Hello,

We run a group of neurological clinics and need a motorized leg trainer for patients who stay in bed. It stands beside the bed and turns, assists or brakes their legs. Many patients can't control their legs, so feet and calves must be held and the knees kept from snapping straight. We expect 800 machines a year across the group.

Our beds are 90 cm wide, with mattress tops between 600 and 850 mm above the floor. The side frames are 350 mm above the floor. The undercarriage, 200 mm further in, leaves 175 mm free. The machine must work from either side of the bed and pass a 900 mm door. It may weigh 95 kg at most, because one nurse moves it. Setting the height may take no more than 180 N by hand. The distance to the patient must adjust by at least 130 mm without moving the machine. It must be held fast on the floor with one movement of a foot from the open side.

Patients weigh up to 135 kg. We need 1 to 60 rpm, 13 N m at peak and 8 N m held, in both directions. After a stop or a power cut, the legs must come free by hand. Arm grips will follow later. They should take the place of the foot supports and need somewhere to park.

It runs on 100 to 240 V mains, is wiped with disinfectant daily, and must meet IEC 60601-1 and IP21. Our own technicians repair it on the ward, so wearing parts should be ordinary trade items. This is a premium aid, and we would rather pay at purchase than in downtime.

You build welded tube and sheet frames. We know that your edge tumbler takes nothing longer than 300 mm, and that moulds must be few at this volume.

Regards,
Head of medical equipment

## Design

**What the bed dictates**

The patient's legs lie in the middle of a 90 cm bed, 450 mm from its edge, so the machine must reach in from the side. A leg is about 16% of body weight, some 210 N at 135 kg, and the hip carries part of it. I take 200 N a leg, 400 N in all.

A stand at the foot of the bed would need a long arm over the footboard. I choose a column at the side, with an arm over the mattress and chassis legs beneath it. The crank's middle plane lies 560 mm from the column's axis, which leaves 75 mm between the column's tube and the bed edge. The moving parts out there weigh about 19 kg, so the overhang is (186 + 400) N × 0.56 m = 328 N m. Everything below has to carry that.

**Low legs that spread**

The legs are 40 x 40 x 3 tube, 590 mm apart. A castor under the tube would bring the leg's top to 128 + 40 = 168 mm, only 7 mm below the undercarriage. I weld a 25 mm bar on top of each tube end and hang the castor from it, so tube and castor head share the same height. The bars' tops are the highest point, at 155 mm.

A fixed wide track would be steadier but awkward in a doorway. Telescopic legs would need guides under load. I let the legs pivot as on a patient hoist. One lever turns 35 degrees and pulls two tie rods, each leg swings 11 degrees, and the far castors move about 340 mm apart. An 8 mm plunger holds the lever in one of three holes.

**One pedal, four feet**

Braked castors would need four pedals, two of them under the bed. Instead, one pedal presses four rubber-soled feet down. Each foot has a 32 mm crank and a 42 mm link that goes 5 degrees past centre, so load holds it locked. Locked, the wheels hang 2 mm free. Released, springs lift the feet 16 mm. The pedal's cross shaft must follow the pivoting legs, which shortens it by about 57 mm. It therefore has a universal joint at each end and a hexagon that slides in a sleeve. I size pedal, shaft and stops for 1,350 N on the tread.

**Height by hand**

A motor lift would add a second drive to maintain. The moving mass is about 35 kg, or 343 N, and a gas spring of 345 to 400 N balances it over 300 mm. The inner column is 60 x 60 x 4 tube in a 70 x 70 x 3 one. Plain pads would drag under the overhang, so two acetal rollers take it. They are 600 mm apart at the lowest setting and 300 mm at the highest, where each sees 328 / 0.3 = 1,100 N. Whether the acetal creeps flat under that is to be tested. The boom, fully out, also holds the crank 335 + 120 = 455 mm to the side, which adds about 586 × 0.455 = 267 N m. Bending in the inner tube is then (328,000 + 267,000) / 15,700 = 38 MPa, and three times that beside a screw hole is still about half of S235's 235 MPa, so play matters more than strength. Acetal pad screws, set with a key, take up the tolerance of tube as it comes. The cable is coiled round the gas spring inside the column.

**Swivel and knee bend**

The boom turns 180 degrees on a hollow 40 mm pivot, with index holes every 90 degrees. That serves both sides of the bed, and the middle hole brings the boom in line with the legs for doors. An inner boom slides 150 mm in the outer one, driven by a Tr16 x 4 screw with a handwheel and clamped by a knob.

**A drive that lets go**

A worm gear would be compact, but the legs couldn't turn it back. Toothed belts can be turned back. A single 20:1 stage from a 15-tooth pulley needs 300 teeth, a wheel 286 mm across (300 × 3 / π), which is bulky between the patient's legs. Two stages, 4:1 and 5:1, fit in a 172 mm cover and the end of the boom, with a flat 24 V motor. It gives 0.5 N m × 20 × 0.9 = 9 N m steadily. The peak of 13 N m needs 0.72 of the motor's 1.1 N m. At that peak the crank belt pulls 13 / 0.0573 = 227 N.

The C45 crank shaft ends in 14 mm squares. With a whole leg's 200 N on one foot shell, 117 mm outside the square's root, bending there is about 76 MPa when the square stands on its corner. That leaves out the sharp root's notch effect and the drive's torque, so the fatigue life must still be worked out. The crank arms are slit and clamped, because a reversing drive would hammer a loose square.

Stopping opens a relay and blocks the gate drivers without the processor. There is no brake, so the crank then turns freely.

**Holding foot and calf**

Each foot lies in a shell on two 6003 bearings. The whole unit plugs into the crank and is held by a spring peg, so arm grips can use the same socket. Their holders stand on the base box.

A rigid calf linkage would have to fit every leg length. I hang each calf bar on a cord over pulleys. The cord is a braid on a thin rubber core, and a winder sets where the braid comes taut. There it carries the calf and stops the knee from straightening. Short of that point the core only takes up slack, with 8 N at most. That is a deliberate limit, since a strong elastic would throw an empty bar upward.

**Making 800 a year**

Frames are sawn tube, laser-cut plate and turned sleeves, welded and powder-coated. Bores that must line up are reamed or tapped after welding. Parts over 300 mm can't be tumbled, so their edges are brushed. Moulds go only where shape demands them: display housing, foot shells, drive cover and slide pads, plus pressed silicone keys. The drive cover is symmetric, so one mould serves both sides, and one pad serves all twelve places. Motor, belts, bearings, castors, gas spring, plungers and universal joints are bought.

**Assembly and repair**

The legs are pinned into the base with the cross shaft between them. The columns go together on the bench and bolt on with four M10 screws. Head, display and boom follow. The drive is built between two aluminium plates and slides into the inner boom on four M6 screws, so a technician can swap it whole. The electronics tray draws out to the rear.

**Check against the brief**

- Under the bed: met. The legs reach 155 mm against 175. The grip holders reach 306 mm against 350, and go 115 mm in from the bed's edge where 200 is free.
- Mattress 600 to 850 mm: met. With the calf bars level, the cuffs pass no lower than about 660 mm at the lowest setting and 960 mm at the highest.
- Door of 900 mm: met as drawn, at 762 mm with all castors turned outward, the legs parallel and the boom in its middle hole.
- Either side of the bed: met, with 180 degrees of swivel.
- Distance to the patient: met, 150 mm against 130.
- Mass of 95 kg: 80 to 86 kg by estimate, without the ballast that the base still needs. To be weighed.
- Height force of 180 N: with an estimated 90 N of friction, lowering takes 400 - 343 + 90 = 147 N. To be tested.
- Floor lock by one foot movement: not fully shown yet. One 50-degree stroke of the pedal lowers all four feet, but they reach only 2 mm below the wheels, so their hold on uneven floors is to be tested.
- Speed and torque: 60 rpm is met, with 60 × 20 = 1,200 of the motor's 1,500 rpm. Torque isn't shown yet in either direction. The motor's ratings give 9 N m held and 13 N m only for short periods, but its heat in the closed cover and the crank belt's 227 N must be checked against the makers' limits. Even running at 1 rpm is to be tested, and so is braking, with up to 60 W in the resistor.
- Legs free without power: not shown yet. Belts and motor turn back, but the effort by hand is to be tested.
- Arm grips: partly met. They plug into the same crank socket, but parking is missed. Three of the four holders stand under the bed's edge, where 350 - 306 = 44 mm is too low for a hand grip, and their 15 mm bores don't take the 17 mm axles. A second holder on the box's open side and wider bores have still to be worked out, together with the room that the grips need there, so that two can park during use.
- Feet and calves held, knees kept from straightening: provided by shells, cuffs and taut cords, but it depends on how the winders are set. A slack one lets a knee snap straight, so before each session the controller is to keep the motor off until the nurse has turned the crank once by hand and confirmed on the display that both knees stay bent. To be tested.
- Patients up to 135 kg: sized for 400 N at the pedals, except for the crank shaft's fatigue life, which must still be worked out. To be tested.
- Daily disinfecting: to be tested, above all on foam and straps.
- Few moulds: partly met, with seven. One mould with eight cavities presses all the keys of a machine, with red silicone laid in for the stop key. A mould for each of the keys' three shapes would make it nine.
- IEC 60601-1 and IP21: missed so far in stability, for the reason given below. All else is to be tested.
- Mains: met, by a 100 to 240 V medical supply.
- Trade wearing parts: partly met. Belts, bearings, bushes, castors and cords are trade items. Rollers, slide pads, pad screws, cord pulleys, foot soles, foam and the lead nut are our own, and come as a spares kit with each machine. Lead nut and cord pulleys must still become catalogue parts. A trade nut for Tr16 x 4 has a 12 mm flange where ours has 8 mm, so the boom's end and the screw's stops have to be laid out for it. For the pulleys, a sheave for 6 mm cord and an 8 mm screw has to be found, and the guards and the cord's line fitted to it.
- Price: not costed.

The weak spot is tipping. With the head at the top, the boom fully out and the legs parallel, I estimate that a pull of about 120 to 160 N toward the patient starts to tip the machine. It would fall toward the patient, so the legs must stand further apart and the base take ballast until it passes the stability tests of IEC 60601-1 with the legs parallel. The door leaves 900 - 762 = 138 mm for that, less room to steer, and the mass limit 95 - 86 = 9 kg, less what the wider frame adds. Whether this is enough must still be calculated. The legs must still be spread in use. A warning on the display's key foil, to the right of the two upper keys, is to say so, and this needs a test.

The model below doesn't yet have the steadier base, the changed grip holders, the foil's warning, the controller's knee check, or the catalogue lead nut and cord pulleys. The base holds up its release, and so do the open checks and tests above, among them that of the knee check by hand.

design.py (build123d, millimetres) builds the pieces and their assembly, and ends with product, the parts list, where each made piece names the folder of its shop programs. Its other words: bodies: what moves as one, the first standing still; joins: how the copies of a body hold; joints: a tree, each at 0 in the pose drawn; holds_by: the pair that keeps a setting, or hand, or load; stops: copies that meet at the end of a range; loops: pins that close a linkage; couples: gears, screws, belts and cables; springs: their two ends; cables: drawn only; order: each copy with the way it comes from, and how far; show: about six seconds of the product at work; bends: pressed aside as the other moves; carries: the load of its use; yearly: how many are made in a year; spec: the ratings, loads, sizes and flows of such a product; drives: what moves each axis; tools: tool points with their payload. Part 1 of 6:

FILE: design.py
"""Bedside motorized leg trainer on a spreading chassis with a floor lock."""
import math
from functools import cache

from build123d import *


RIGHT, LEFT, BACK, FRONT, UP, DOWN = (1, 0, 0), (-1, 0, 0), (0, 1, 0), (0, -1, 0), (0, 0, 1), (0, 0, -1)
SIDES = (-1, 1)
LOW = (Align.CENTER, Align.CENTER, Align.MIN)
HIGH = (Align.CENTER, Align.CENTER, Align.MAX)
PITCH = {3: 0.5, 4: 0.7, 5: 0.8, 6: 1, 8: 1.25, 10: 1.5, 12: 1.75}  # ISO 261, coarse
CLEAR = {3: 3.4, 4: 4.5, 5: 5.5, 6: 6.6, 8: 9, 10: 11}  # ISO 273, medium
WASHER = {4: (4.3, 9, 0.8), 6: (6.4, 12, 1.6), 8: (8.4, 16, 1.6), 10: (10.5, 20, 2), 12: (13, 24, 2.5)}  # ISO 7089: bore, outside, thickness
BEARING = {6900: (10, 22, 6), 6003: (17, 35, 10), 6004: (20, 42, 12)}  # ISO 15: bore, outside, width
SHOULDER = {8: (6, 13, 5.5, 4), 16: (12, 24, 11, 8)}  # ISO 7379: thread, head, its height, key
# index plungers: thread, pitch, its length, pin, travel, hexagon, its height, knob, its height
LARGE_PEG = (16, 1.5, 26, 8, 8, 19, 8, 31, 29)
PEDAL_PEG = (8, 1, 15, 4, 4, 10, 5, 18, 17)
PEG_GAP = 0.5  # from a plunger's body to what it indexes; its lock nut sets this
INDEX_HOLE = LARGE_PEG[3] + 0.2
LEAD_IN = 0.5  # chamfer of shaft ends, bores and seats
RUN = 0.05  # what a running shaft is under its bore
BEARING_FIT = 0.01  # what a housing's bore is under its ball bearing


def polar(r, angle, about=(0, 0)):
    return about[0] + r * math.cos(math.radians(angle)), about[1] + r * math.sin(math.radians(angle))


def drilled(d, at, along, depth, blind=False, mouth=0):
    """A drilled hole, through `depth` of metal unless it is blind; mouth is the diameter of its countersink."""
    return dict(d=d, at=at, along=along, depth=depth, blind=blind, mouth=mouth)


def reamed(d, at, along, depth, blind=False):
    return dict(drilled(d, at, along, depth, blind, d + 2 * LEAD_IN), ream=True)


def tapped(d, at, along, depth, blind=False, pitch=None):
    return dict(drilled(d, at, along, depth, blind, d + 0.6), pitch=pitch or PITCH[d])


def seated(hole, d, depth):
    """A tapped hole behind a flat counterbore; its depth counts from the face."""
    return dict(hole, mouth=d + 2 * LEAD_IN, seat=(d, depth))


def sunk(d, at, along, depth):
    """Clearance hole and countersink for an ISO 10642 screw."""
    return drilled(CLEAR[d], at, along, depth, mouth=2.24 * d)


def sawn(axis, start, end, kind, **sizes):
    """A length of stock along an axis; w lies along the next axis and h along the one after."""
    return {"axis": axis, "from": start, "to": end, "section": dict(type=kind, **sizes)}


def box_tube(axis, start, end, w, h, wall):
    return sawn(axis, start, end, "box", w=w, h=h, wall=wall, r=1.5 * wall)


def turned(outside, inside=(), threads=(), start=0, edge=LEAD_IN):
    """A turned piece along z: steps of (diameter, length) from `start` up; threads are (male, d, pitch, from, to)."""
    return dict(outside=outside, inside=inside, threads=threads, start=start, edge=edge)


def bend_length(thickness, angle, radius):
    """The bend allowance: what a bend takes of the flat blank."""
    k = 0.38 if radius <= thickness else 0.43 if radius <= 3 * thickness else 0.5
    return math.radians(abs(angle)) * (radius + k * thickness)


# ---------------------------------------------------------------- base
LEG_X, LEG_PIVOT_Y = 295, -15  # the legs' pivots
BEAM_HALF, BEAM_DEPTH, BEAM_HEIGHT, BEAM_Z = 262, 100, 60, 116
TOP_T, BOTTOM_T = 10, 8
BEAM_TOP, BEAM_BOTTOM = BEAM_Z + BEAM_HEIGHT / 2, BEAM_Z - BEAM_HEIGHT / 2
DECK = BEAM_TOP + TOP_T  # the face that column and box stand on
BASE_FRONT, BASE_BACK = -BEAM_DEPTH / 2, 60
EAR_X, EAR_FRONT = (268, 340), -100
GLIDE_Y = -58
FLANGE_BOLTS = [(s * 60, t * 30) for s in SIDES for t in SIDES]
COLUMN = 70  # the outer column's side
COLUMN_WINDOW, COLUMN_SEAT = COLUMN + 2, COLUMN + 1.2  # in what passes the column and in what is welded to it; EN 10219 tube may be 70.7
GAS_X, HARNESS_X, HARNESS_TUBE_D = -3, 16, 12  # the column reaches down into the beam, and gas spring and harness tube stand on the beam's floor
TRAY_SCREWS_X = (-200, 0, 200)
INDEX_SCREW_X, INDEX_SCREWS_Z = 72, (DECK - TOP_T / 2, 100)
EDGE_SCREWS_X = (177, 229)  # in the deck's front edge
RESISTOR_AT, RESISTOR_SIZE, RESISTOR_FOOT, RESISTOR_TAGS = (124, -20), (65, 47.5, 24), 3.7, 88  # 100 W; the deck is its heat sink
RESISTOR_HOLES = [(s * 17.5, t * 18.5) for s in SIDES for t in SIDES]
EARTH_AT, LID_EARTH_AT = (-160, -25), (-120, -25)
LEVER_Z, LEVER_THROW, LEVER_SWING = 121.6, 24, 35  # the spreading lever: its pivot's height, the tie rods' radius, degrees
BASE_BEAM = box_tube("X", -BEAM_HALF, BEAM_HALF, BEAM_DEPTH, BEAM_HEIGHT, 3)
PIVOT_ROOM = 38  # for the head of the lever's pivot and its weld
BASE_BEAM_HOLES = [*[drilled(12, (x, y, BEAM_HEIGHT / 2), DOWN, 3) for x, y in FLANGE_BOLTS],  # room for the bolts' tips
                   *[drilled(d, (x, 0, -BEAM_HEIGHT / 2), UP, 3) for d, x in ((8.4, GAS_X), (HARNESS_TUBE_D + 0.5, HARNESS_X))],
                   *[tapped(6, (s * INDEX_SCREW_X, BASE_FRONT, INDEX_SCREWS_Z[1] - BEAM_Z), BACK, 3) for s in SIDES]]
TOP_PLATE_HOLES = [
    *[reamed(16, (s * LEG_X, LEG_PIVOT_Y, TOP_T), DOWN, TOP_T) for s in SIDES],
    *[drilled(CLEAR[6], (s * LEG_X, GLIDE_Y, TOP_T), DOWN, TOP_T) for s in SIDES],
    *[tapped(10, (x, y, TOP_T), DOWN, TOP_T) for x, y in FLANGE_BOLTS],
    *[tapped(4, (x, BASE_FRONT, TOP_T / 2), BACK, 10, True) for x in EDGE_SCREWS_X],
    tapped(4, (*EARTH_AT, TOP_T), DOWN, TOP_T),
    *[tapped(4, (RESISTOR_AT[0] + x, RESISTOR_AT[1] + y, TOP_T), DOWN, TOP_T) for x, y in RESISTOR_HOLES],
    *[tapped(6, (s * INDEX_SCREW_X, BASE_FRONT, TOP_T / 2), BACK, 14, True) for s in SIDES],
    *[tapped(5, (x, BASE_BACK, TOP_T / 2), FRONT, 10, True) for x in TRAY_SCREWS_X]]
BOTTOM_PLATE_HOLES = [*[tapped(12, (s * LEG_X, LEG_PIVOT_Y, BOTTOM_T), DOWN, BOTTOM_T) for s in SIDES], drilled(CLEAR[8], (GAS_X, 0, BOTTOM_T), DOWN, BOTTOM_T)]
GLIDE_LENGTH = 15.5  # 0.5 over the leg; it bears when the handlebar is pulled back
GLIDE = turned([(22, GLIDE_LENGTH)])
GLIDE_HOLES = [tapped(6, (0, 0, GLIDE_LENGTH), DOWN, GLIDE_LENGTH)]

# box: a tray that is bent about upright lines, and a lid; the tray draws out to the rear with supply and board, on the slack of its leads
BOX_TOP, TRAY_T, TRAY_R, LID_T, LID_R = 256, 2, 2, 1.5, 6
TRAY_HALF, TRAY_TAB, TRAY_LOW, TRAY_END_Y = 256, 85, 91, (-40, 55)  # rear wall and tabs pass under the lid's lip; between these y the end walls rise to the lid
LID_HALF, LID_FRONT = 260, BASE_FRONT + 0.2
TRAY_FRONT = LID_FRONT + LID_T
TRAY_BEND, TRAY_SETBACK = bend_length(TRAY_T, 90, TRAY_R), TRAY_T + TRAY_R
TRAY_LINE_1 = TRAY_HALF - TRAY_SETBACK + TRAY_BEND / 2
TRAY_LINE_2 = TRAY_LINE_1 + TRAY_BEND + BASE_BACK + TRAY_T - TRAY_FRONT - 2 * TRAY_SETBACK
TRAY_BENDS = [(s * x, 90, TRAY_R) for s in SIDES for x in (TRAY_LINE_1, TRAY_LINE_2)]
LID_SCREWS_X, LID_SCREW_Z = (-240, -188, 188, 240), 203
LID_LINE = -(LID_FRONT + LID_T + LID_R) + bend_length(LID_T, 90, LID_R) / 2
LID_BACK, LIP_BACK, LIP_DROP, LIP_X = 64, 70, 10, (76, 252)  # the lip sheds drips behind the rear wall
LIP_LINE = 2 * LID_T - LIP_BACK - bend_length(LID_T, 90, LID_T) / 2
LIP_END = LIP_LINE - bend_length(LID_T, 90, LID_T) / 2 - LIP_DROP + 2 * LID_T
LID_BENDS = [(LID_LINE, -90, LID_R), (LIP_LINE, -90, LID_T)]
LID_END = LID_LINE + bend_length(LID_T, 90, LID_R) / 2 + BOX_TOP - LID_R - DECK - 0.5
BRIDGE_SCREWS, BRIDGE_HALF, BRIDGE_FRONT, COLUMN_COVER_T = [(s * 64, -8) for s in SIDES], 74, -42, 2
SUPPLY_AT, SUPPLY_SIZE = (-168, 201), (130, 78, 38)  # x and z on the rear wall
SUPPLY_HOLES, SUPPLY_THREAD = [(s * 45, t * 30) for s in SIDES for t in SIDES], 4
CONTROLLER_AT, CONTROLLER_SIZE = (168, 204), (160, 80)
CONTROLLER_HOLES = [(s * 74, t * 34) for s in SIDES for t in SIDES]
BOARD_T, STANDOFF = 1.6, 8
INLET_AT, INLET_CUT = (-12, 203), (27.5, 47.5)  # y and z in the left end wall; IEC 60320 C14 with switch and fuse
TRAY_EARTH_AT = (-34, 168)  # in the same wall

# holders for the arm grips
HOLDER_T, POST_HEIGHT = 6, 28
HOLDER_Z = BOX_TOP + LID_T + POST_HEIGHT
POSTS = [(-160, -5), (168, 42)]
LEFT_SOCKETS, RIGHT_SOCKETS = [(-278, 118), (-138, 118)], [POSTS[1], (POSTS[1][0], 205)]
HOLDER_LINE = POSTS[0][1] - (BASE_FRONT + LID_R + 2 + 2 * HOLDER_T) + bend_length(HOLDER_T, 90, HOLDER_T) / 2
HOLDER_BENDS = [(HOLDER_LINE, -90, HOLDER_T)]
LEFT_HOLDER_HOLES = [sunk(6, (0, 0, HOLDER_T), DOWN, HOLDER_T), *[tapped(6, (POSTS[0][1] - y, x - POSTS[0][0], HOLDER_T), DOWN, HOLDER_T) for x, y in LEFT_SOCKETS]]
RIGHT_HOLDER_HOLES = [drilled(CLEAR[6], (0, 0, HOLDER_T), DOWN, HOLDER_T), tapped(6, (0, RIGHT_SOCKETS[1][1] - POSTS[1][1], HOLDER_T), DOWN, HOLDER_T)]
HOLDER_POST = turned([(30, POST_HEIGHT)])
HOLDER_POST_HOLES = [tapped(6, (0, 0, POST_HEIGHT), DOWN, POST_HEIGHT)]
HOLDER_SOCKET = turned([(6, 14), (28, 14)], [(0, 18), (15, 10)], [(True, 6, 1, -14, -1.5)], start=-14)
HOLDER_PAD, ROUND_PAD, PAD_T = (70, 84), 36, 2

# spreading lever and tie rods
INDEX_T, INDEX_R, INDEX_LOW, INDEX_HOLES_R, LEVER_STOPS_R = 10, 88, 31, 72, 52
LEVER_T, LEVER_W, LEVER_TOP, LEVER_WASHER = 15, 35, 107, (19, 30, 2.5)
INDEX_FRONT = BASE_FRONT - INDEX_T
LEVER_BACK = INDEX_FRONT - LEVER_WASHER[2] - 0.1
LEVER_FRONT = LEVER_BACK - LEVER_T
TIE_SPACER, TIE_X = 8, 250
TIE_Y = LEVER_FRONT - TIE_SPACER - 6
LEVER_OVER = 1.5  # degrees from the last index holes to the stops, so that the plunger drops in first
LEVER_RANGE = [-LEVER_OVER, LEVER_SWING + LEVER_OVER]
LEVER_STOP = math.degrees(math.asin((LEVER_W / 2 + 3) / LEVER_STOPS_R))
LEVER_STOPS = [polar(LEVER_STOPS_R, 90 + end + s * LEVER_STOP) for s, end in zip(SIDES, LEVER_RANGE)]
LEVER_PLAY = 0.7  # along the pivot; more than bar, washers and weld scatter
LEVER_PIVOT_D, LEVER_JOURNAL = 18, INDEX_T + 2 * LEVER_WASHER[2] + LEVER_T + LEVER_PLAY
LEVER_PIVOT = turned([(24, 4), (LEVER_PIVOT_D - RUN, LEVER_JOURNAL), (9.4, 3), (12, 16)], threads=[(True, 12, 1.75, LEVER_JOURNAL + 3, LEVER_JOURNAL + 19)], start=-4)  # welded into the index plate
INDEX_PLATE_HOLES = [
    reamed(LEVER_PIVOT_D, (0, 0, INDEX_T), DOWN, INDEX_T),
    *[reamed(INDEX_HOLE, (*polar(INDEX_HOLES_R, 90 + k * LEVER_SWING / 2), INDEX_T), DOWN, INDEX_T) for k in range(3)],
    *[reamed(6, (x, y, INDEX_T), DOWN, INDEX_T) for x, y in LEVER_STOPS],
    *[sunk(6, (s * INDEX_SCREW_X, z - LEVER_Z, INDEX_T), DOWN, INDEX_T) for z in INDEX_SCREWS_Z for s in SIDES]]
LEVER_BAR_HOLES = [
    reamed(LEVER_PIVOT_D, (0, 0, LEVER_T), DOWN, LEVER_T),
    *[tapped(8, (0, s * LEVER_THROW, LEVER_T), DOWN, LEVER_T) for s in SIDES],
    tapped(16, (0, INDEX_HOLES_R, LEVER_T), DOWN, LEVER_T, pitch=1.5)]
LEVER_SOCKET_D = 32
LEVER_SOCKET = turned([(LEVER_SOCKET_D, 65)], [(0, 15), (20.2, 50)])
LEVER_SCREW_Z = 40
LEVER_SOCKET_HOLES = [tapped(6, (0, -LEVER_SOCKET_D / 2, LEVER_SCREW_Z), BACK, 7)]
HANDLE_D, HANDLE_WALL, HANDLE_LEAN, HANDLE_FOOT, HANDLE_BEND_R, HANDLE_REACH = 20, 3, 14, 90, 60, 525  # the grip swings past the lowered handlebar with room for the hand
LEVER_HANDLE = [("FEED", HANDLE_FOOT), ("BEND", HANDLE_LEAN, HANDLE_BEND_R), ("FEED", HANDLE_REACH)]
# The wing screw passes the handle's near wall and presses on the far one, so that the handle can't twist toward the handlebar
HANDLE_HOLE, HANDLE_SCREW = drilled(6.2, (HANDLE_D / 2, 0, LEVER_SCREW_Z - LEVER_SOCKET["inside"][0][1]), LEFT, HANDLE_WALL), 25
HANDLE_SCREW_TIP = math.sqrt((HANDLE_D / 2 - HANDLE_WALL) ** 2 - 2.4 ** 2)
ROD_END_REACH, ROD_END_IN = 36, 12  # ISO 12240-4, M8: ball's centre to the shank's end; how far the rod is screwed in
TIE_LENGTH = TIE_X - 2 * (ROD_END_REACH - ROD_END_IN)
TIE_ROD = turned([(8, 22), (10, TIE_LENGTH - 44), (8, 22)], threads=[(True, 8, 1.25, 0, 20), (True, 8, 1.25, TIE_LENGTH - 20, TIE_LENGTH)])

# ---------------------------------------------------------------- legs, castors and floor lock
LEG, LEG_WALL, LEG_Z, LEG_Y = 40, 3, 110, (-245, 770)
LEG_TOP, LEG_BOTTOM = LEG_Z + LEG / 2, LEG_Z - LEG / 2
CASTOR_Y, CASTOR_TURNS = (-335, 860), (100, 85, -82, 90)
CASTOR_D, CASTOR_W, CASTOR_TRAIL, CASTOR_H = 100, 32, 36, 128
WHEEL_Z = LEG_TOP - CASTOR_H + CASTOR_D / 2  # locked, the feet carry the machine and the wheels hang 2 mm free
SPINDLE_Y, FOOT_OFFSET, STOP_OFFSET = (-170, 694), 22, 22
CORNERS = [(s, k) for s in SIDES for k in (0, 1)]  # left near, left far, right near, right far
SLEEVE_D, LOCK_STOP_D = 25, 8
LEG_BUSH, SPINDLE_BUSH, FOOT_BUSH = (16, 18, 17, 24, 1), (16, 18, 12, 24, 1), (12, 14, 15)
LEG_TUBE = box_tube("Y", *LEG_Y, LEG, LEG, LEG_WALL)
LEG_TUBE_HOLES = [
    *[drilled(SLEEVE_D, (0, y, LEG / 2), DOWN, LEG) for y in (LEG_PIVOT_Y, *[y + FOOT_OFFSET for y in SPINDLE_Y])],
    *[reamed(SPINDLE_BUSH[1], (LEG / 2, y, 0), LEFT, LEG) for y in SPINDLE_Y],
    *[reamed(LOCK_STOP_D, (LEG / 2, y - STOP_OFFSET, 0), LEFT, LEG) for y in SPINDLE_Y]]
CASTOR_BAR = sawn("Y", -25, 125, "rect", w=25, h=LEG)
CASTOR_BAR_HOLES = [tapped(12, (0, 0, -12.5), UP, 25)]
PIVOT_LENGTH = BEAM_HEIGHT - 2 * LEG_BUSH[4] - 0.6
PIVOT_SLEEVE = turned([(SLEEVE_D - 0.1, PIVOT_LENGTH)], [(LEG_BUSH[1], PIVOT_LENGTH)])
LUG_T, TIE_LUG_W = 8, 30
TIE_LUG_HOLES = [tapped(8, (0, 0, LUG_T), DOWN, LUG_T)]
FOOT_D, FOOT_T, FOOT_PAD_T, STEM_D, STEM_LENGTH = 116, 6, 3, FOOT_BUSH[0], 121
FOOT_TOP = FOOT_PAD_T + FOOT_T
FOOT_GUIDE_Z, FOOT_GUIDE, FOOT_SPRING_ROOM = 30, 64, 37  # the guide reaches down past the toggle's lower pin, and has a bush at each end
FOOT_SLEEVE = turned([(SLEEVE_D - 0.1, FOOT_GUIDE + FOOT_SPRING_ROOM)], [(FOOT_BUSH[1], FOOT_GUIDE), (19, FOOT_SPRING_ROOM)])
FOOT_STEM = turned([(STEM_D - 0.1, STEM_LENGTH)])
FOOT_STEM_HOLES = [tapped(6, (0, 0, STEM_LENGTH), DOWN, 12, True)]
FOOT_SPRING = dict(wire=1.4, outer=17, active_coils=6, free_length=60, fitted_length=FOOT_PAD_T + STEM_LENGTH - FOOT_GUIDE_Z - FOOT_GUIDE)
TOGGLE_CRANK, TOGGLE_LINK, PAST_CENTRE, PEDAL_SWING = 32, 42, 5, 50
ROD_CRANK, LINK_T = 22, 4
CRANK_OUT = LEG / 2 + SPINDLE_BUSH[4] + 0.4  # from the leg's middle to the lock crank
TOGGLE_PIN = polar(TOGGLE_CRANK, PAST_CENTRE - 90)
LINK_LEAN = math.degrees(math.asin(TOGGLE_PIN[0] / TOGGLE_LINK))
FOOT_PIN_Z = LEG_Z + TOGGLE_PIN[1] - TOGGLE_LINK * math.cos(math.radians(LINK_LEAN))
ROD_PIN = polar(ROD_CRANK, 90 + PEDAL_SWING / 2)
ROD_OUT = CRANK_OUT + LUG_T + WASHER[8][2] + 6
LOCK_CRANK_HOLES = [tapped(6, (0, -TOGGLE_CRANK, LUG_T), DOWN, LUG_T), tapped(8, (*polar(ROD_CRANK, 90 + PEDAL_SWING / 2 - PAST_CENTRE), LUG_T), DOWN, LUG_T)]
FOOT_LUG_HOLES = [tapped(6, (0, 0, LUG_T), DOWN, LUG_T)]
TOGGLE_LINK_HOLES = [reamed(8, (0, y, LINK_T), DOWN, LINK_T) for y in (0, -TOGGLE_LINK)]
PULL_D, PULL_LENGTH, PULL_THREAD = 8, SPINDLE_Y[1] - SPINDLE_Y[0] - 2 * (ROD_END_REACH - ROD_END_IN), 22
CARDAN_X, CARDAN_HALF, CARDAN_D, CARDAN_BORE, CARDAN_PIN = 223, 34, 28, 17, 26  # DIN 808, 16 x 28 x 68: bore depth, cross pin from the centre
CROSS_PIN_D = 6  # pedal, shaft, pins and stops bear 1350 N on the tread, as IEC 60601-1 asks
SPINDLE_D, SPINDLE_SEAT = SPINDLE_BUSH[0] - RUN, LUG_T + 2 * CRANK_OUT - 0.1
SPINDLE_LENGTH = LEG_X + CRANK_OUT + LUG_T - CARDAN_X - CARDAN_HALF + CARDAN_BORE - 0.5
NEAR_SPINDLE = turned([(SPINDLE_D, SPINDLE_LENGTH)])  # it carries the foot's torque, so a spacer locates it and not a groove
SPINDLE_SPACER = (16.2, 22, LEG_X - LEG / 2 - SPINDLE_BUSH[4] - CARDAN_X - CARDAN_HALF)
NEAR_SPINDLE_HOLES = [drilled(CROSS_PIN_D, (0, -SPINDLE_BUSH[0] / 2, LEG_X + CRANK_OUT + LUG_T - CARDAN_X - CARDAN_PIN), BACK, SPINDLE_BUSH[0])]
FAR_SPINDLE = turned([(SPINDLE_D, SPINDLE_SEAT), (12, 1.35), (SPINDLE_D, 3)])
CROSS_START, CROSS_END, CROSS_D, PEDAL_X, HUB_D = -135, 60, 22, -160, 32
CROSS_TUBE = sawn("X", CROSS_START, CROSS_END, "tube", d=CROSS_D, wall=1.5)
CROSS_STUB = turned([(SPINDLE_D, CARDAN_BORE - 0.5), (CROSS_D, CROSS_START + CARDAN_X - CARDAN_HALF), (CROSS_D - 3.2, 15)], start=0.5 - CARDAN_BORE)  # solid under the pedal
YOKE_PIN_HOLES = [drilled(CROSS_PIN_D, (0, -SPINDLE_BUSH[0] / 2, CARDAN_PIN - CARDAN_HALF), BACK, SPINDLE_BUSH[0])]
PEDAL_T, PEDAL_TILT, PEDAL_TREAD, PEDAL_R, HUB_LENGTH = 8, 45, 15, 18, 44
CROSS_STUB_HOLES = [*YOKE_PIN_HOLES, drilled(CROSS_PIN_D, (*polar(CROSS_D / 2, PEDAL_TILT - 90), PEDAL_X + CARDAN_X - CARDAN_HALF), (*polar(1, PEDAL_TILT + 90), 0), CROSS_D)]
HEX_AF, HEX_SLEEVE_D, HEX_SLEEVE_LENGTH, HEX_LENGTH = 16, 26, 30, 160
HEX_BORE = HEX_AF + 0.2  # across flats; the drawn bar slides in it as it comes
HEX_SLEEVE = turned([(HEX_SLEEVE_D, HEX_SLEEVE_LENGTH)], [(HEX_AF, HEX_SLEEVE_LENGTH)], edge=0.3)
HEX_SHAFT = turned([(SPINDLE_D, CARDAN_BORE), (18.6, HEX_LENGTH)], start=0.5 - CARDAN_BORE)
PEDAL_HUB = turned([(HUB_D, HUB_LENGTH)], [(CROSS_D + 0.1, HUB_LENGTH)], start=-HUB_LENGTH / 2)
PEDAL_HUB_HOLES = [drilled(CROSS_PIN_D, (0, -HUB_D / 2, 0), BACK, HUB_D)]
PEDAL_BENDS = [(-58, PEDAL_TREAD, PEDAL_R), (42, PEDAL_TREAD, PEDAL_R)]
PEDAL_TREADS = [(-94, -12), (66, 36)]  # on the blank

# ---------------------------------------------------------------- column
HEIGHT_RANGE = [-110, 190]
FLANGE_T, COLUMN_WALL, COLUMN_FOOT, COLUMN_TOP = 10, 3, 94, 730
INNER, INNER_WALL, INNER_Z = 60, 4, (208, 1165)
# Two rollers carry the overhanging head. Opposite each roller and each fixed pad, pad screws take up the tubes' tolerance
ROLLER_D, ROLLER_W, ROLLER_PIN, ROLLER_NOTCH, CHEEK_T = 20, 44, (6, INNER), 45, 8
ROLLER_SEAT = ROLLER_PIN[0] + 0.1  # the pins are bonded in with retaining compound
UPPER_ROLLER, LOWER_ROLLER = (INNER / 2 + ROLLER_D / 2, COLUMN_TOP - 18), (COLUMN_WALL - COLUMN / 2 + ROLLER_D / 2, INNER_Z[0] + 14)  # y and z
COLUMN_ROLLER = turned([(ROLLER_D, ROLLER_W)], [(ROLLER_PIN[0] + 0.1, ROLLER_W)], start=-ROLLER_W / 2)
ROLLER_CHEEK = sawn("Z", -17, 17, "rect", w=CHEEK_T, h=16)
CHEEK_Y = (COLUMN + ROLLER_CHEEK["section"]["h"]) / 2
ROLLER_CHEEK_HOLES = [drilled(ROLLER_SEAT, (CHEEK_T / 2, UPPER_ROLLER[0] - CHEEK_Y, 0), LEFT, CHEEK_T)]
PAD_D, PAD_PEG, PAD_SPREAD, PAD_RISE = 18, 10, 16, 1.95
PAD_SCREW_D, PAD_SCREW_LENGTH, PAD_KEY = 14, 6, 5  # M14 x 1; the key goes in from either end, and sets it 1.5 in or out
UPPER_PADS_Z, LOWER_PADS_Z = COLUMN_TOP - 12, INNER_Z[0] + 36
SLIDE_PAD = turned([(PAD_PEG + 0.09, 2.8), (PAD_D, PAD_RISE)], [(6, 2.8), (0, PAD_RISE)], start=-2.8, edge=0.4)
PAD_SCREW = turned([(PAD_SCREW_D, PAD_SCREW_LENGTH)], [(PAD_KEY, PAD_SCREW_LENGTH)], [(True, PAD_SCREW_D, 1, PAD_RISE - PAD_SCREW_LENGTH, PAD_RISE)], start=PAD_RISE - PAD_SCREW_LENGTH, edge=0.4)


def pad_pairs(z, *faces):
    """Two pads on each of these faces of the column: the face, and the place across it."""
    return [(w, (w[1] * s * PAD_SPREAD, w[0] * s * PAD_SPREAD, z)) for w in faces for s in SIDES]


OUTER_PADS = pad_pairs(UPPER_PADS_Z, LEFT) + pad_pairs(LOWER_PADS_Z + HEIGHT_RANGE[1] + PAD_D, LEFT)  # the last two are the upper stop
INNER_PADS = pad_pairs(LOWER_PADS_Z, LEFT)
OUTER_SCREWS, INNER_SCREWS = pad_pairs(UPPER_PADS_Z, RIGHT, FRONT), pad_pairs(LOWER_PADS_Z, RIGHT, BACK)
CLAMP_Z, BUMPER_Z, BOSS = 668, 409, 12
BEAM_FLOOR, HARNESS_FOOT_T = BEAM_BOTTOM + BASE_BEAM["section"]["wall"], 3
GAS_ROD, GAS_TUBE, GAS_LENGTH, GAS_STUD, GAS_FOOT = (10, 365), (22, 600), 755, 25, BEAM_FLOOR + HARNESS_FOOT_T  # GAS_LENGTH: between its shoulders as it stands
SPRING_BAR_Z, SPRING_BAR_SIDE = GAS_FOOT + GAS_LENGTH + 8, 16
# The harnesses go in with their plugs on: each hole passes the plug, and bush, gland or grommet is split. Only the harness tube is threaded before the contacts go into their housings
HARNESS_D, HARNESS_Z, HARNESS_SLOT, DECK_HOLE = 8, 185, 12, 25
HARNESS_BEND = 3 * HARNESS_D
DECK_BUSH = turned([(DECK_HOLE, COLUMN_WALL), (32, 8)], [(HARNESS_D + 4, COLUMN_WALL + 4), (HARNESS_D, 4)], start=-COLUMN_WALL, edge=0.3)
# A fixed tube takes the harness up past the inner column's end and its roller. The coil stands on a seat above them, round the gas spring's tube, at every height
COIL_SEAT_Z, COIL_SEAT_SIDE, COIL_SEAT_T, COIL_SEAT_GRIP, COIL_R, COIL_TURNS = 445, 48, 12, 7, 17, 22
HARNESS_TUBE = sawn("Z", BEAM_FLOOR - 2.5, COIL_SEAT_Z + COIL_SEAT_GRIP, "tube", d=HARNESS_TUBE_D, wall=1.5)
HARNESS_WINDOW, HARNESS_WINDOW_Z, HARNESS_WINDOW_DEPTH = 36, HARNESS_Z + 15, 5
COIL_SEAT_HOLES = [reamed(HARNESS_TUBE_D - 0.1, (HARNESS_X, 0, 0), UP, COIL_SEAT_GRIP, True), drilled(HARNESS_D + 1, (HARNESS_X, 0, COIL_SEAT_T), DOWN, COIL_SEAT_T - COIL_SEAT_GRIP, mouth=12)]
GLAND_D, GROMMET_HOLE, SOCKET_D, HEAD_BUSH = 25, 20, 20, (12, 20, 11, 24, 1.5)
GLAND_Z, HEAD_SCREWS_Z, HEAD_CABLE_Z = 1002, (1055, 1100, 1145), 1130


def on_face(way, spot, distance):
    return tuple(p + w * distance for p, w in zip(spot, way))


def against(way):
    return tuple(-w for w in way)


def pad_holes(pads, screws, half, wall):
    """The holes for pads and pad screws in faces that lie `half` beyond their places."""
    return [*[drilled(PAD_PEG, on_face(w, spot, half), against(w), wall) for w, spot in pads], *[tapped(PAD_SCREW_D, on_face(w, spot, half), against(w), wall, pitch=1) for w, spot in screws]]


OUTER_COLUMN = box_tube("Z", COLUMN_FOOT, COLUMN_TOP, COLUMN, COLUMN, COLUMN_WALL)
OUTER_COLUMN_HOLES = [
    *pad_holes(OUTER_PADS, OUTER_SCREWS, COLUMN / 2, COLUMN_WALL),
    *[drilled(CLEAR[8], on_face(w, (0, 0, z), COLUMN / 2), against(w), COLUMN_WALL) for w, z in ((RIGHT, CLAMP_Z), (LEFT, BUMPER_Z))],
    drilled(DECK_HOLE, (COLUMN / 2, 0, HARNESS_Z), LEFT, COLUMN_WALL)]
INNER_COLUMN = box_tube("Z", *INNER_Z, INNER, INNER, INNER_WALL)
INNER_COLUMN_HOLES = [
    *pad_holes(INNER_PADS, INNER_SCREWS, INNER / 2, INNER_WALL),
    drilled(ROLLER_SEAT, (INNER / 2, *LOWER_ROLLER), LEFT, INNER),
    sunk(5, (GAS_X, INNER / 2, SPRING_BAR_Z), FRONT, INNER_WALL), drilled(8.7, (GAS_X, -INNER / 2, SPRING_BAR_Z), BACK, INNER_WALL),
    tapped(GLAND_D, (INNER / 2, 0, GLAND_Z), LEFT, INNER_WALL, pitch=1.5),
    *[tapped(8, (INNER / 2, 0, z), LEFT, INNER_WALL) for z in HEAD_SCREWS_Z],  # in one go with the nut strip
    drilled(HEAD_BUSH[1], (0, INNER / 2, HEAD_CABLE_Z), FRONT, INNER_WALL)]
STRIP_T = 8
NUT_STRIP = sawn("Z", HEAD_SCREWS_Z[0] - 15, INNER_Z[1], "rect", w=STRIP_T, h=20)
NUT_STRIP_HOLES = [tapped(8, (STRIP_T / 2, 0, z), LEFT, STRIP_T) for z in HEAD_SCREWS_Z]
# The bar is shorter than the tube's least bore, 50.6. One screw draws it to the rear wall, and the head of the other stands in the front wall as a dowel
SPRING_BAR_LENGTH = 50
SPRING_BAR = sawn("Y", INNER / 2 - INNER_WALL - SPRING_BAR_LENGTH, INNER / 2 - INNER_WALL, "rect", w=SPRING_BAR_SIDE, h=SPRING_BAR_SIDE)
SPRING_BAR_HOLES = [tapped(8, (0, 0, -SPRING_BAR_SIDE / 2), UP, SPRING_BAR_SIDE), *[tapped(5, (0, SPRING_BAR[end], 0), way, 12, True) for end, way in (("from", BACK), ("to", FRONT))]]
BRIDGE_T = 6
LID_BRIDGE_HOLES = [tapped(5, (x, y, BRIDGE_T), DOWN, BRIDGE_T) for x, y in BRIDGE_SCREWS]
CLAMP_BOSS = turned([(24, BOSS)])
CLAMP_BOSS_HOLES = [tapped(8, (0, 0, BOSS), DOWN, BOSS)]
BUMPER_PEG = sawn("Z", 0, 62, "round", d=12)
WIRE, HOOK_R, HOOK_SEAT = 6, 9, 2.5
CABLE_HOOK = [("FEED", HOOK_SEAT + 12), ("BEND", 55, HOOK_R), ("FEED", 28), ("BEND", 35, HOOK_R), ("FEED", 26)]
CABLE_HOOKS = [(LEFT, 0, 595, UP), (LEFT, 26, 467, DOWN), (LEFT, 12, 270, UP), (RIGHT, 12, 270, UP)]  # face, y, z, the way its tip points
OUTER_COLUMN_HOLES += [drilled(WIRE + 0.1, (w[0] * COLUMN / 2, y, z), against(w), COLUMN_WALL) for w, y, z, _ in CABLE_HOOKS]  # each is welded into its hole
COLLAR_HEIGHT, COLLAR_WALL, COLLAR_BOSS = 35, 4, 40
COLLAR_Z = COLUMN_TOP - HEIGHT_RANGE[0]
COLLAR = box_tube("Z", 0, COLLAR_HEIGHT, COLUMN, COLUMN, COLLAR_WALL)
COLLAR_HOLES = [drilled(CLEAR[8], (s * COLUMN / 2, 0, 24), (-s, 0, 0), COLLAR_WALL) for s in SIDES]
COLLAR_TUBE = turned([(14, COLLAR_BOSS)])
COLLAR_TUBE_HOLES = [tapped(8, (0, 0, 0), UP, 16, True), drilled(CLEAR[8], (0, 0, COLLAR_BOSS), DOWN, COLLAR_BOSS - 15, True)]
COLLAR_HOOK = [("FEED", 52), ("BEND", 90, HOOK_R), ("FEED", 38)]
COLLAR_SOCKET = box_tube("Z", 0, 85, 20, 20, 2)

# ---------------------------------------------------------------- head, handlebar and display
HEAD_Z, HEAD_WALL = (1036, 1200), 4
BOOM_Y, ARM, ARM_WALL, ARM_Z = 560, 60, 3, 1130  # BOOM_Y: the swivel axis
CAP_T, CAP_DEPTH, CAP_SCREW_Z = 5, 28, -14
HEAD_JACKS = [(s * 18, HEAD_Z[0] + 10) for s in SIDES]  # x and z of two set screws that seat the sleeve on its shim and take the arm's moment
HEAD_SLEEVE = box_tube("Z", *HEAD_Z, COLUMN, COLUMN, HEAD_WALL)
HEAD_SLEEVE_HOLES = [
    *[drilled(8.4, (COLUMN / 2, 0, z), LEFT, HEAD_WALL) for z in HEAD_SCREWS_Z],  # ISO 273, fine: the head's weight bears on the screws
    *[drilled(CLEAR[5], (s * COLUMN / 2, 0, HEAD_Z[1] + CAP_SCREW_Z), (-s, 0, 0), HEAD_WALL) for s in SIDES],
    *[tapped(8, (x, COLUMN / 2, z), FRONT, HEAD_WALL) for x, z in HEAD_JACKS],
    drilled(HEAD_BUSH[1], (0, COLUMN / 2, HEAD_CABLE_Z), FRONT, HEAD_WALL)]
SHIM_T, SHIM_R, SHIM_LAP = (COLUMN - INNER) / 2 - HEAD_WALL, 3, 20  # it lies on the column's right and front faces, SHIM_LAP past the middle of each
SHIM_LINE = SHIM_R - INNER / 2 - bend_length(SHIM_T, 90, SHIM_R) / 2
SHIM_BENDS = [(SHIM_LINE, -90, SHIM_R)]
SOCKET_Y, GROMMET_Y, SWIVEL_D = 75, BOOM_Y - 75, 52
CROSS_ARM = box_tube("Y", COLUMN / 2, BOOM_Y + 42, ARM, ARM, ARM_WALL)
CROSS_ARM_HOLES = [tapped(SOCKET_D, (ARM / 2, SOCKET_Y, 0), LEFT, ARM_WALL, pitch=1), drilled(GROMMET_HOLE, (0, GROMMET_Y, ARM / 2), DOWN, ARM_WALL), drilled(CLEAR[8], (ARM / 2, BOOM_Y, 0), LEFT, ARM_WALL)]
SWIVEL_BUSH, SWIVEL_PLATE_T, SWIVEL_PEG_R, SWIVEL_SWING = (40, 44, 30, 52, 2), 8, 47, 180
SWIVEL_OVER, SWIVEL_STOP_D = 2.5, 8  # degrees from the last index holes to the stops, so that the plunger drops in first
SWIVEL_RANGE = [-SWIVEL_OVER, SWIVEL_SWING + SWIVEL_OVER]
SWIVEL_LOW, SWIVEL_HIGH = ARM_Z - ARM / 2 - SWIVEL_PLATE_T, ARM_Z + ARM / 2 + 4
SWIVEL_SLEEVE = turned([(SWIVEL_D - 0.2, SWIVEL_HIGH - SWIVEL_LOW - 0.2)], [(SWIVEL_BUSH[1], SWIVEL_HIGH - SWIVEL_LOW - 0.2)], start=SWIVEL_LOW + 0.2 - ARM_Z)
SWIVEL_SLEEVE_HOLES = [drilled(CLEAR[8], (SWIVEL_D / 2 - 0.1, 0, 0), LEFT, 4.5)]
SWIVEL_PLATE_HOLES = [tapped(16, (-SWIVEL_PEG_R, 0, SWIVEL_PLATE_T), DOWN, SWIVEL_PLATE_T, pitch=1.5)]
BAR_D, BAR_WALL, GRIP_D, BAR_Z, BAR_HALF, BAR_R, BAR_REACH, BAR_DROP, GRIP_START = 25, 2, 33, 1070, 222, 55, 40, 125, 44
BAR_Y = (COLUMN + BAR_D) / 2
BAR_SIDE = [("FEED", BAR_DROP), ("BEND", 90, BAR_R), ("FEED", BAR_REACH)]
HANDLEBAR = [*BAR_SIDE, ("TURN", 90), ("BEND", 90, BAR_R), ("FEED", 2 * (BAR_HALF - BAR_R)), ("BEND", 90, BAR_R), ("TURN", -90), *BAR_SIDE[::-1]]
CAP_SIDE, STEM_BORE, STEM_STOP_R, DISPLAY_SWING = COLUMN - 2 * HEAD_WALL - 0.4, 30, 19, 90
COLUMN_CAP_HOLES = [tapped(5, (s * CAP_SIDE / 2, 0, CAP_SCREW_Z), (-s, 0, 0), 8, True) for s in SIDES]
STEM_TUBE_D, DISPLAY_LEAN, STEM_MITRE_Z = 46, 35, 1333
STEM_Z = HEAD_Z[1] + CAP_T + 10
STEM_SPIGOT = turned([(29.9, 3.3), (28.6, 1.6), (29.9, 14), (26, 3.4), (29.9, 15.7), (STEM_TUBE_D, 10), (39.8, 5)], [(18, 53)], start=-CAP_DEPTH - 5)
STEM_SPIGOT_HOLES = [reamed(4, (0, STEM_STOP_R, CAP_T), UP, 6.5, True)]
STEM_TUBE = dict(sawn("Z", 0, STEM_MITRE_Z - STEM_Z, "tube", d=STEM_TUBE_D, wall=3), end={"bevel": 90 - DISPLAY_LEAN})
# the display's own axes: x to the right, y up its face, z toward the reader
DISPLAY_W, DISPLAY_TOP, DISPLAY_LOW, DISPLAY_SIDE_R, DISPLAY_WIDEST = 262, 102, -98, 78, -12
DISPLAY_SEAM, DISPLAY_DEPTH, DISPLAY_WALL, FACE_T = -22, 64, 2.4, 3
FOIL_INSET, FOIL_T, SCREEN, SCREEN_AT = 11, 0.5, (117, 88), (0, -5)  # a 5.7 inch screen
KEYS = [(x, -66, 180) for x in (-48, -17, 17, 48)] + [(x, 56, 0) for x in (-48, -17)]  # x, y, turn
KEY_W, KEY_H, STOP_KEY_D, STOP_KEY_AT, KEY_BOARD_Z = 22, 21, 30, (88, -5), -10
START_KEY, START_KEY_AT = (24, 12), (78, -48)
DISPLAY_POSTS, DISPLAY_POST = [(s * 74, y) for s in SIDES for y in (30, -27)], 50
KEY_ROW_SCREWS = [(0, -68), (0, 56)]  # they hold the board against the keys
DISPLAY_BOSSES = DISPLAY_POSTS + KEY_ROW_SCREWS
STEM_AT, STEM_FLANGE_T = -15, 6
STEM_SCREWS = [(s * 28, STEM_AT + t * 37) for s in SIDES for t in SIDES]
STEM_FLANGE_HOLES = [tapped(4, (x, y, STEM_FLANGE_T), DOWN, STEM_FLANGE_T) for x, y in STEM_SCREWS]
DISPLAY_BOARD_INSET, SCREEN_SLOT = 14, (0, 30)  # the screen's flat cable passes the board

# ---------------------------------------------------------------- boom and knee-bend screw; its pieces lie about the boom's axis, x from the swivel
BOOM_Z, BOOM_W, BOOM_H, BOOM_WALL, BOOM_X = 1030, 70, 80, 3, (-200, 155)
SLIDER_W, SLIDER_H, SLIDER_REAR, KNEE_RANGE = 60, 70, -140, [-30, 120]
CRANK_X, CRANK_DROP = 335, 33  # the crank's axis: from the swivel, and under the boom's axis


def boom_pads(x, w, h, upright, side):
    """Two pads on the top or bottom of a tube w by h, and one on a side: the face, and the place on it."""
    return [*[(upright, (x, s * 17, upright[2] * h / 2)) for s in SIDES], (side, (x, side[1] * w / 2, 0))]


# fixed pads where the load presses, pad screws opposite them
FRONT_PADS, FRONT_SCREWS = (boom_pads(BOOM_X[1] - 14, BOOM_W, BOOM_H, *faces) for faces in ((DOWN, BACK), (UP, FRONT)))
REAR_PADS, REAR_SCREWS = (boom_pads(SLIDER_REAR + 22, SLIDER_W, SLIDER_H, *faces) for faces in ((UP, BACK), (DOWN, FRONT)))
END_T, BOOM_KNOB_AT, ACCESS_X, ACCESS_D, CABLE_BORE = 15, (85, 20), -158, 44, 20
END_SCREWS = [(w, (BOOM_X[0] + END_T / 2, 0, s * 22)) for w in (FRONT, BACK) for s in SIDES]
OUTER_BOOM = box_tube("X", *BOOM_X, BOOM_W, BOOM_H, BOOM_WALL)
OUTER_BOOM_HOLES = [
    *pad_holes(FRONT_PADS, FRONT_SCREWS, 0, BOOM_WALL),
    *[drilled(CLEAR[5], on_face(w, spot, BOOM_W / 2), against(w), BOOM_WALL) for w, spot in END_SCREWS],
    drilled(CLEAR[8], (BOOM_KNOB_AT[0], -BOOM_W / 2, BOOM_KNOB_AT[1]), BACK, BOOM_WALL),
    drilled(CABLE_BORE, (0, 0, BOOM_H / 2), DOWN, BOOM_WALL)]
PLATE_SCREWS = [(-134, 14), (-134, 52), (-102, 14), (-84, 54)]  # from the crank's axis
MAST_X, MAST_SCREW_X, MAST_TOE_X, NUT_PLATE_T = 237, 203, 278, 8
MAST_NUT = sawn("X", -17, 17, "rect", w=35, h=8)  # it spreads the screw's pull under the boom's wall
MAST_NUT_HOLES = [tapped(8, (0, 0, 4), DOWN, 8)]
INNER_BOOM = dict(box_tube("X", SLIDER_REAR + NUT_PLATE_T, CRANK_X - 67, SLIDER_W, SLIDER_H, BOOM_WALL), end={"bevel": 25})
INNER_BOOM_HOLES = [
    *pad_holes(REAR_PADS, REAR_SCREWS, 0, BOOM_WALL),
    *[drilled(CLEAR[6], (CRANK_X + u, -SLIDER_W / 2, v - CRANK_DROP), BACK, BOOM_WALL) for u, v in PLATE_SCREWS],
    drilled(CLEAR[8], (MAST_SCREW_X, 0, SLIDER_H / 2), DOWN, BOOM_WALL), drilled(6.1, (MAST_X, 0, SLIDER_H / 2), DOWN, BOOM_WALL)]
CABLE_SLOT = (-KNEE_RANGE[1] - 2, -KNEE_RANGE[0] + 2, 12)  # from, to, width
RING_Z = BOOM_Z + BOOM_H / 2
RING_T = SWIVEL_LOW - SWIVEL_BUSH[4] - RING_Z
INDEX_RING = turned([(2 * SWIVEL_PEG_R + 18, RING_T)], [(SWIVEL_BUSH[0], RING_T)])
INDEX_RING_HOLES = [*[reamed(INDEX_HOLE, (*polar(SWIVEL_PEG_R, 180 - k * SWIVEL_SWING / 2), RING_T), DOWN, 10, True) for k in range(3)], reamed(SWIVEL_STOP_D, (0, -SWIVEL_PEG_R, RING_T), DOWN, 12, True)]
PIVOT_START = 4  # room for its weld in the index ring
JOURNAL = SWIVEL_HIGH + SWIVEL_BUSH[4] - RING_Z - PIVOT_START
SWIVEL_PIVOT = turned([(SWIVEL_BUSH[0] - RUN, JOURNAL), (37.5, 3), (40, 11)], [(CABLE_BORE, JOURNAL + 14)], [(True, 40, 1.5, PIVOT_START + JOURNAL + 3, PIVOT_START + JOURNAL + 14)], start=PIVOT_START)
SCREW_BUSH = (12, 14, 7, 20, 1)
END_BLOCK_HOLES = [reamed(SCREW_BUSH[1], (0, 0, END_T), DOWN, END_T), *[tapped(5, (w[1] * (BOOM_W / 2 - BOOM_WALL - 0.1), z, END_T / 2), (-w[1], 0, 0), 9, True) for w, (_, _, z) in END_SCREWS]]
SCREW_D, SCREW_LEAD, NUT_FLANGE, NUT_BODY, NUT_SCREW = 16, 4, 8, 22, 17.5  # Tr16 x 4
SCREW_START, SCREW_COLLAR = BOOM_X[0] - 30, BOOM_X[0] + END_T + SCREW_BUSH[4] + 0.1
SCREW_STOP, SCREW_END = SLIDER_REAR - NUT_FLANGE + KNEE_RANGE[0], SLIDER_REAR + NUT_BODY + KNEE_RANGE[1]
HANDWHEEL_X, HANDWHEEL_PIN = BOOM_X[0] - SCREW_BUSH[4] - 0.1, 9

LEAD_SCREW = turned([(SCREW_BUSH[0] - RUN, SCREW_COLLAR - SCREW_START), (22, SCREW_STOP - SCREW_COLLAR), (11, 8), (SCREW_D, SCREW_END - SCREW_STOP - 8)],
                    threads=[(True, SCREW_D, SCREW_LEAD, SCREW_STOP + 8, SCREW_END)], start=SCREW_START)
LEAD_SCREW_HOLES = [drilled(4, (0, -6, HANDWHEEL_X - HANDWHEEL_PIN), BACK, 12), tapped(6, (0, 0, SCREW_END), DOWN, 12, True)]
LEAD_NUT = turned([(46, NUT_FLANGE), (25.8, NUT_BODY)], [(SCREW_D, NUT_FLANGE + NUT_BODY)], [(False, SCREW_D, SCREW_LEAD, -NUT_FLANGE, NUT_BODY)], start=-NUT_FLANGE)
LEAD_NUT_HOLES = [drilled(CLEAR[5], (s * NUT_SCREW, 0, -NUT_FLANGE), UP, NUT_FLANGE) for s in SIDES]
NUT_PLATE_HOLES = [tapped(5, (s * NUT_SCREW, 0, NUT_PLATE_T), DOWN, NUT_PLATE_T) for s in SIDES]

# ---------------------------------------------------------------- crank drive, about the crank's axis: x along the boom, y up, z toward the left pedal
CRANK_Z, CRANK_R, CRANK_POSE = BOOM_Z - CRANK_DROP, 70, 222
BELT_PITCH, BELT_BACK, BELT_LAND = 3, 0.8, 0.38  # GT3 3M belts: the back outside the pitch line, and the land inside it
CRANK_BELT = dict(teeth=140, width=15, small=24, large=120, z=9)  # 5 : 1
MOTOR_BELT = dict(teeth=100, width=9, small=15, large=60, z=-7)  # 4 : 1


def heading(start, end):
    return math.degrees(math.atan2(end[1] - start[1], end[0] - start[0]))


def belt_wheels(belt, small_at, large_at, idler_at=None):
    """What a belt runs round, clockwise, as (centre, pitch radius); an idler on its back has a negative radius."""
    pulleys = [(centre, belt[which] * BELT_PITCH / math.tau) for centre, which in ((small_at, "small"), (large_at, "large"))]
    return pulleys + ([(idler_at, -IDLER_D / 2 - BELT_BACK)] if idler_at else [])


def belt_path(wheels):
    """From each wheel to the next: the run's direction and length, and the angle that the belt then wraps."""
    pairs = list(zip(wheels, wheels[1:] + wheels[:1]))
    ways = [heading(a, b) + math.degrees(math.asin((rb - ra) / math.dist(a, b))) for (a, ra), (b, rb) in pairs]
    return [(way, math.sqrt(math.dist(a, b) ** 2 - (rb - ra) ** 2), math.copysign(1, rb) * (way - after) % 360) for ((a, ra), (b, rb)), way, after in zip(pairs, ways, ways[1:] + ways[:1])]


def taut(belt, wheels_at, slack, tight):
    """The setting between `slack` and `tight` at which the wheels take up the belt's length."""
    for _ in range(40):
        wheels = wheels_at(middle := (slack + tight) / 2)
        length = sum(run + abs(r) * math.radians(wrap) for (_, run, wrap), (_, r) in zip(belt_path(wheels), wheels[1:] + wheels[:1]))
        slack, tight = (middle, tight) if length < belt["teeth"] * BELT_PITCH else (slack, middle)
    return middle


COUNTER_R, MOTOR_R = 89, 44  # from the crank's axis; the crank belt goes on with 1.8 of slack, and the idler takes up 3.3
MOTOR_APART = taut(MOTOR_BELT, lambda apart: belt_wheels(MOTOR_BELT, (0, 0), (apart, 0)), 60, 120)
COUNTER_ANGLE = 180 - math.degrees(math.asin(CRANK_DROP / COUNTER_R))  # the countershaft lies on the boom's axis
MOTOR_ANGLE = COUNTER_ANGLE - math.degrees(math.acos((COUNTER_R ** 2 + MOTOR_R ** 2 - MOTOR_APART ** 2) / (2 * COUNTER_R * MOTOR_R)))
COUNTER_AT, MOTOR_AT = polar(COUNTER_R, COUNTER_ANGLE), polar(MOTOR_R, MOTOR_ANGLE)
MOTOR_D, MOTOR_LENGTH, ENCODER_D, ENCODER_LENGTH, MOTOR_PCD, MOTOR_SHAFT = 64, 24, 40, 7, 44, (6, 21)
MOTOR_TURN, MOTOR_HOLES = MOTOR_ANGLE + 90, (30, 150, 270)  # the way its sockets point, and its three holes from there; both runs of the belt pass between them
MOTOR_SCREWS = [polar(MOTOR_PCD / 2, MOTOR_TURN + angle, MOTOR_AT) for angle in MOTOR_HOLES]
MOTOR_KEYWAY, PULLEY_HOLE = 8, 12  # a key reaches the motor's screws through the near plate and the crank pulley
IDLER_D, IDLER_W, IDLER_HUB_D, IDLER_R, IDLER_SLOT, IDLER_SLOT_W = 22, 17, 10, 70, (184, 206), 6.2  # a ball-bearing roller on the back of the lower run; its slot is an arc about the crank
IDLER_AT = polar(IDLER_R, taut(CRANK_BELT, lambda angle: belt_wheels(CRANK_BELT, COUNTER_AT, (0, 0), polar(IDLER_R, angle)), *IDLER_SLOT[::-1]))
CRANK_WHEELS, MOTOR_WHEELS = belt_wheels(CRANK_BELT, COUNTER_AT, (0, 0), IDLER_AT), belt_wheels(MOTOR_BELT, MOTOR_AT, COUNTER_AT)
PLATE_R, PLATE_T, NEAR_FACE, FAR_FACE = 80, 8, SLIDER_W / 2 - BOOM_WALL - 8, -14  # the plates' inner faces
TAIL_X, TAIL_HALF, TAIL_CABLE = -144, 30, 11  # the plates reach into the boom; the cable passes over the far one
DRIVE_POSTS, TAIL_POST_AT = [polar(72, 20), polar(72, 290)], (-126, CRANK_DROP)
PLATE_POST = turned([(7.98, 4), (12, NEAR_FACE - FAR_FACE), (7.98, 4)], start=-4)
PLATE_POST_HOLES = [tapped(5, (0, 0, -4), UP, 15, True), tapped(5, (0, 0, NEAR_FACE - FAR_FACE + 4), DOWN, 15, True)]
TAIL_POST_D, TAIL_SPIGOT_D, TAIL_SPIGOT, TAIL_BOLT = 20, 12, 3, 8  # the post in the tail carries the far plate's share of the pedals' load over to the boom
TAIL_POST = turned([(TAIL_SPIGOT_D - 0.02, TAIL_SPIGOT), (TAIL_POST_D, NEAR_FACE - FAR_FACE), (TAIL_SPIGOT_D - 0.02, TAIL_SPIGOT)], start=-TAIL_SPIGOT)
TAIL_POST_HOLES = [tapped(TAIL_BOLT, (0, 0, z), way, 13, True) for z, way in ((-TAIL_SPIGOT, UP), (NEAR_FACE - FAR_FACE + TAIL_SPIGOT, DOWN))]
CUP_D, CUP_FLANGE, CUP_LIP = 48, 6, 1.8
COUNTER_SEAT, COUNTER_RELIEF = (BEARING[6900][1] - BEARING_FIT, BEARING[6900][2]), 19
BEARING_CUP = turned([(54, CUP_FLANGE), (CUP_D - 0.04, PLATE_T - 0.2)], [(BEARING[6004][1] - BEARING_FIT, BEARING[6004][2]), (37, CUP_LIP)], start=-CUP_FLANGE)  # bonded in, so that the seat keeps its size
COVER_R, COVER_HALF, COVER_EDGE, COVER_WALL, COVER_DRAFT = 86, 58, 26, 2.5, 1
COVER_NOTCH, COVER_SCREW_R, COVER_SEAT = 154, 50, 52  # the notch's middle in degrees; the screws' circle and their seat
NOTCH_HALF, SHUT_OFF = 28, 4  # degrees: from the notch's middle to its radial flanks, and their lean, on which the mould shuts
COVER_GATE_ANGLE, GATE_POCKET = 170, (1.6, 6, 0.6)  # in the seam's face, behind a lip; the pocket lies opposite the other cover's gate and takes its vestige
HUB_RING = (20.4, 48, 1)  # it narrows the gap between the cover and the crank arm's hub
COVER_SCREWS = [polar(COVER_SCREW_R, COVER_NOTCH + 120 * k) for k in range(3)]
HALL_R, HALL_ANGLE, HALL_TIP, HALL_LENGTH = 45, 235, -1.5, 32
HALL_AT = polar(HALL_R, HALL_ANGLE)
NEAR_PLATE_HOLES = [*[tapped(4, (x, y, PLATE_T), DOWN, PLATE_T) for x, y in COVER_SCREWS], *[tapped(6, (x, y, PLATE_T), DOWN, PLATE_T) for x, y in PLATE_SCREWS],
                    *[dict(reamed(8, (x, y, PLATE_T), DOWN, PLATE_T), mouth=11.2) for x, y in DRIVE_POSTS], *[drilled(MOTOR_KEYWAY, (x, y, PLATE_T), DOWN, PLATE_T) for x, y in MOTOR_SCREWS],
                    dict(reamed(TAIL_SPIGOT_D, (*TAIL_POST_AT, PLATE_T), DOWN, PLATE_T), mouth=2.24 * TAIL_BOLT)]
FAR_PLATE_HOLES = [*[tapped(4, (x, y, 0), UP, PLATE_T) for x, y in COVER_SCREWS], tapped(8, (*HALL_AT, 0), UP, PLATE_T, pitch=1),
                   *[dict(reamed(8, (x, y, 0), UP, PLATE_T), mouth=11.2) for x, y in DRIVE_POSTS], dict(reamed(TAIL_SPIGOT_D, (*TAIL_POST_AT, 0), UP, PLATE_T), mouth=2.24 * TAIL_BOLT)]
ARM_IN, ARM_T, ARM_W, ARM_TIP, SQUARE, PEDAL_SOCKET = 60, 20, 28, 90, 14, 17
ARM_TAIL, ARM_SLIT, PINCH_X = -23, 1.5, -15  # the slit tail clamps the shaft's square
SHAFT_END, SHAFT_D, SHAFT_COLLAR = ARM_IN + ARM_T - 0.5, 19.8, (FAR_FACE + CUP_FLANGE, -2)
SHAFT_SEATS = (SHAFT_COLLAR[0] - BEARING[6004][2], NEAR_FACE - CUP_FLANGE + BEARING[6004][2])
CRANK_SHAFT = turned([(SHAFT_D, SHAFT_END + SHAFT_SEATS[0]), (20, BEARING[6004][2]), (26, SHAFT_COLLAR[1] - SHAFT_COLLAR[0]), (20, SHAFT_SEATS[1] - SHAFT_COLLAR[1]),
                      (SHAFT_D, SHAFT_END - SHAFT_SEATS[1])], start=-SHAFT_END)
CRANK_SHAFT_HOLES = [tapped(8, (0, 0, s * SHAFT_END), (0, 0, -s), 18, True) for s in SIDES]
CRANK_KEY, COUNTER_KEY = dict(w=6, length=14, z=6, d=20, depth=3.5), dict(w=3, length=28, z=2.5, d=10, depth=1.8)  # DIN 6885
COUNTERSHAFT = turned([(10, NEAR_FACE - FAR_FACE + 2 * BEARING[6900][2])], start=FAR_FACE - BEARING[6900][2])
CRANK_ARM_HOLES = [reamed(PEDAL_SOCKET, (CRANK_R, 0, ARM_T), DOWN, ARM_T), tapped(8, (ARM_TIP, 0, ARM_T / 2), LEFT, ARM_TIP - CRANK_R - PEDAL_SOCKET / 2 + 0.5, pitch=1),
                   drilled(CLEAR[6], (PINCH_X, ARM_W / 2, ARM_T / 2), FRONT, (ARM_W - ARM_SLIT) / 2 - 0.5), tapped(6, (PINCH_X, -ARM_W / 2, ARM_T / 2), BACK, (ARM_W - ARM_SLIT) / 2)]
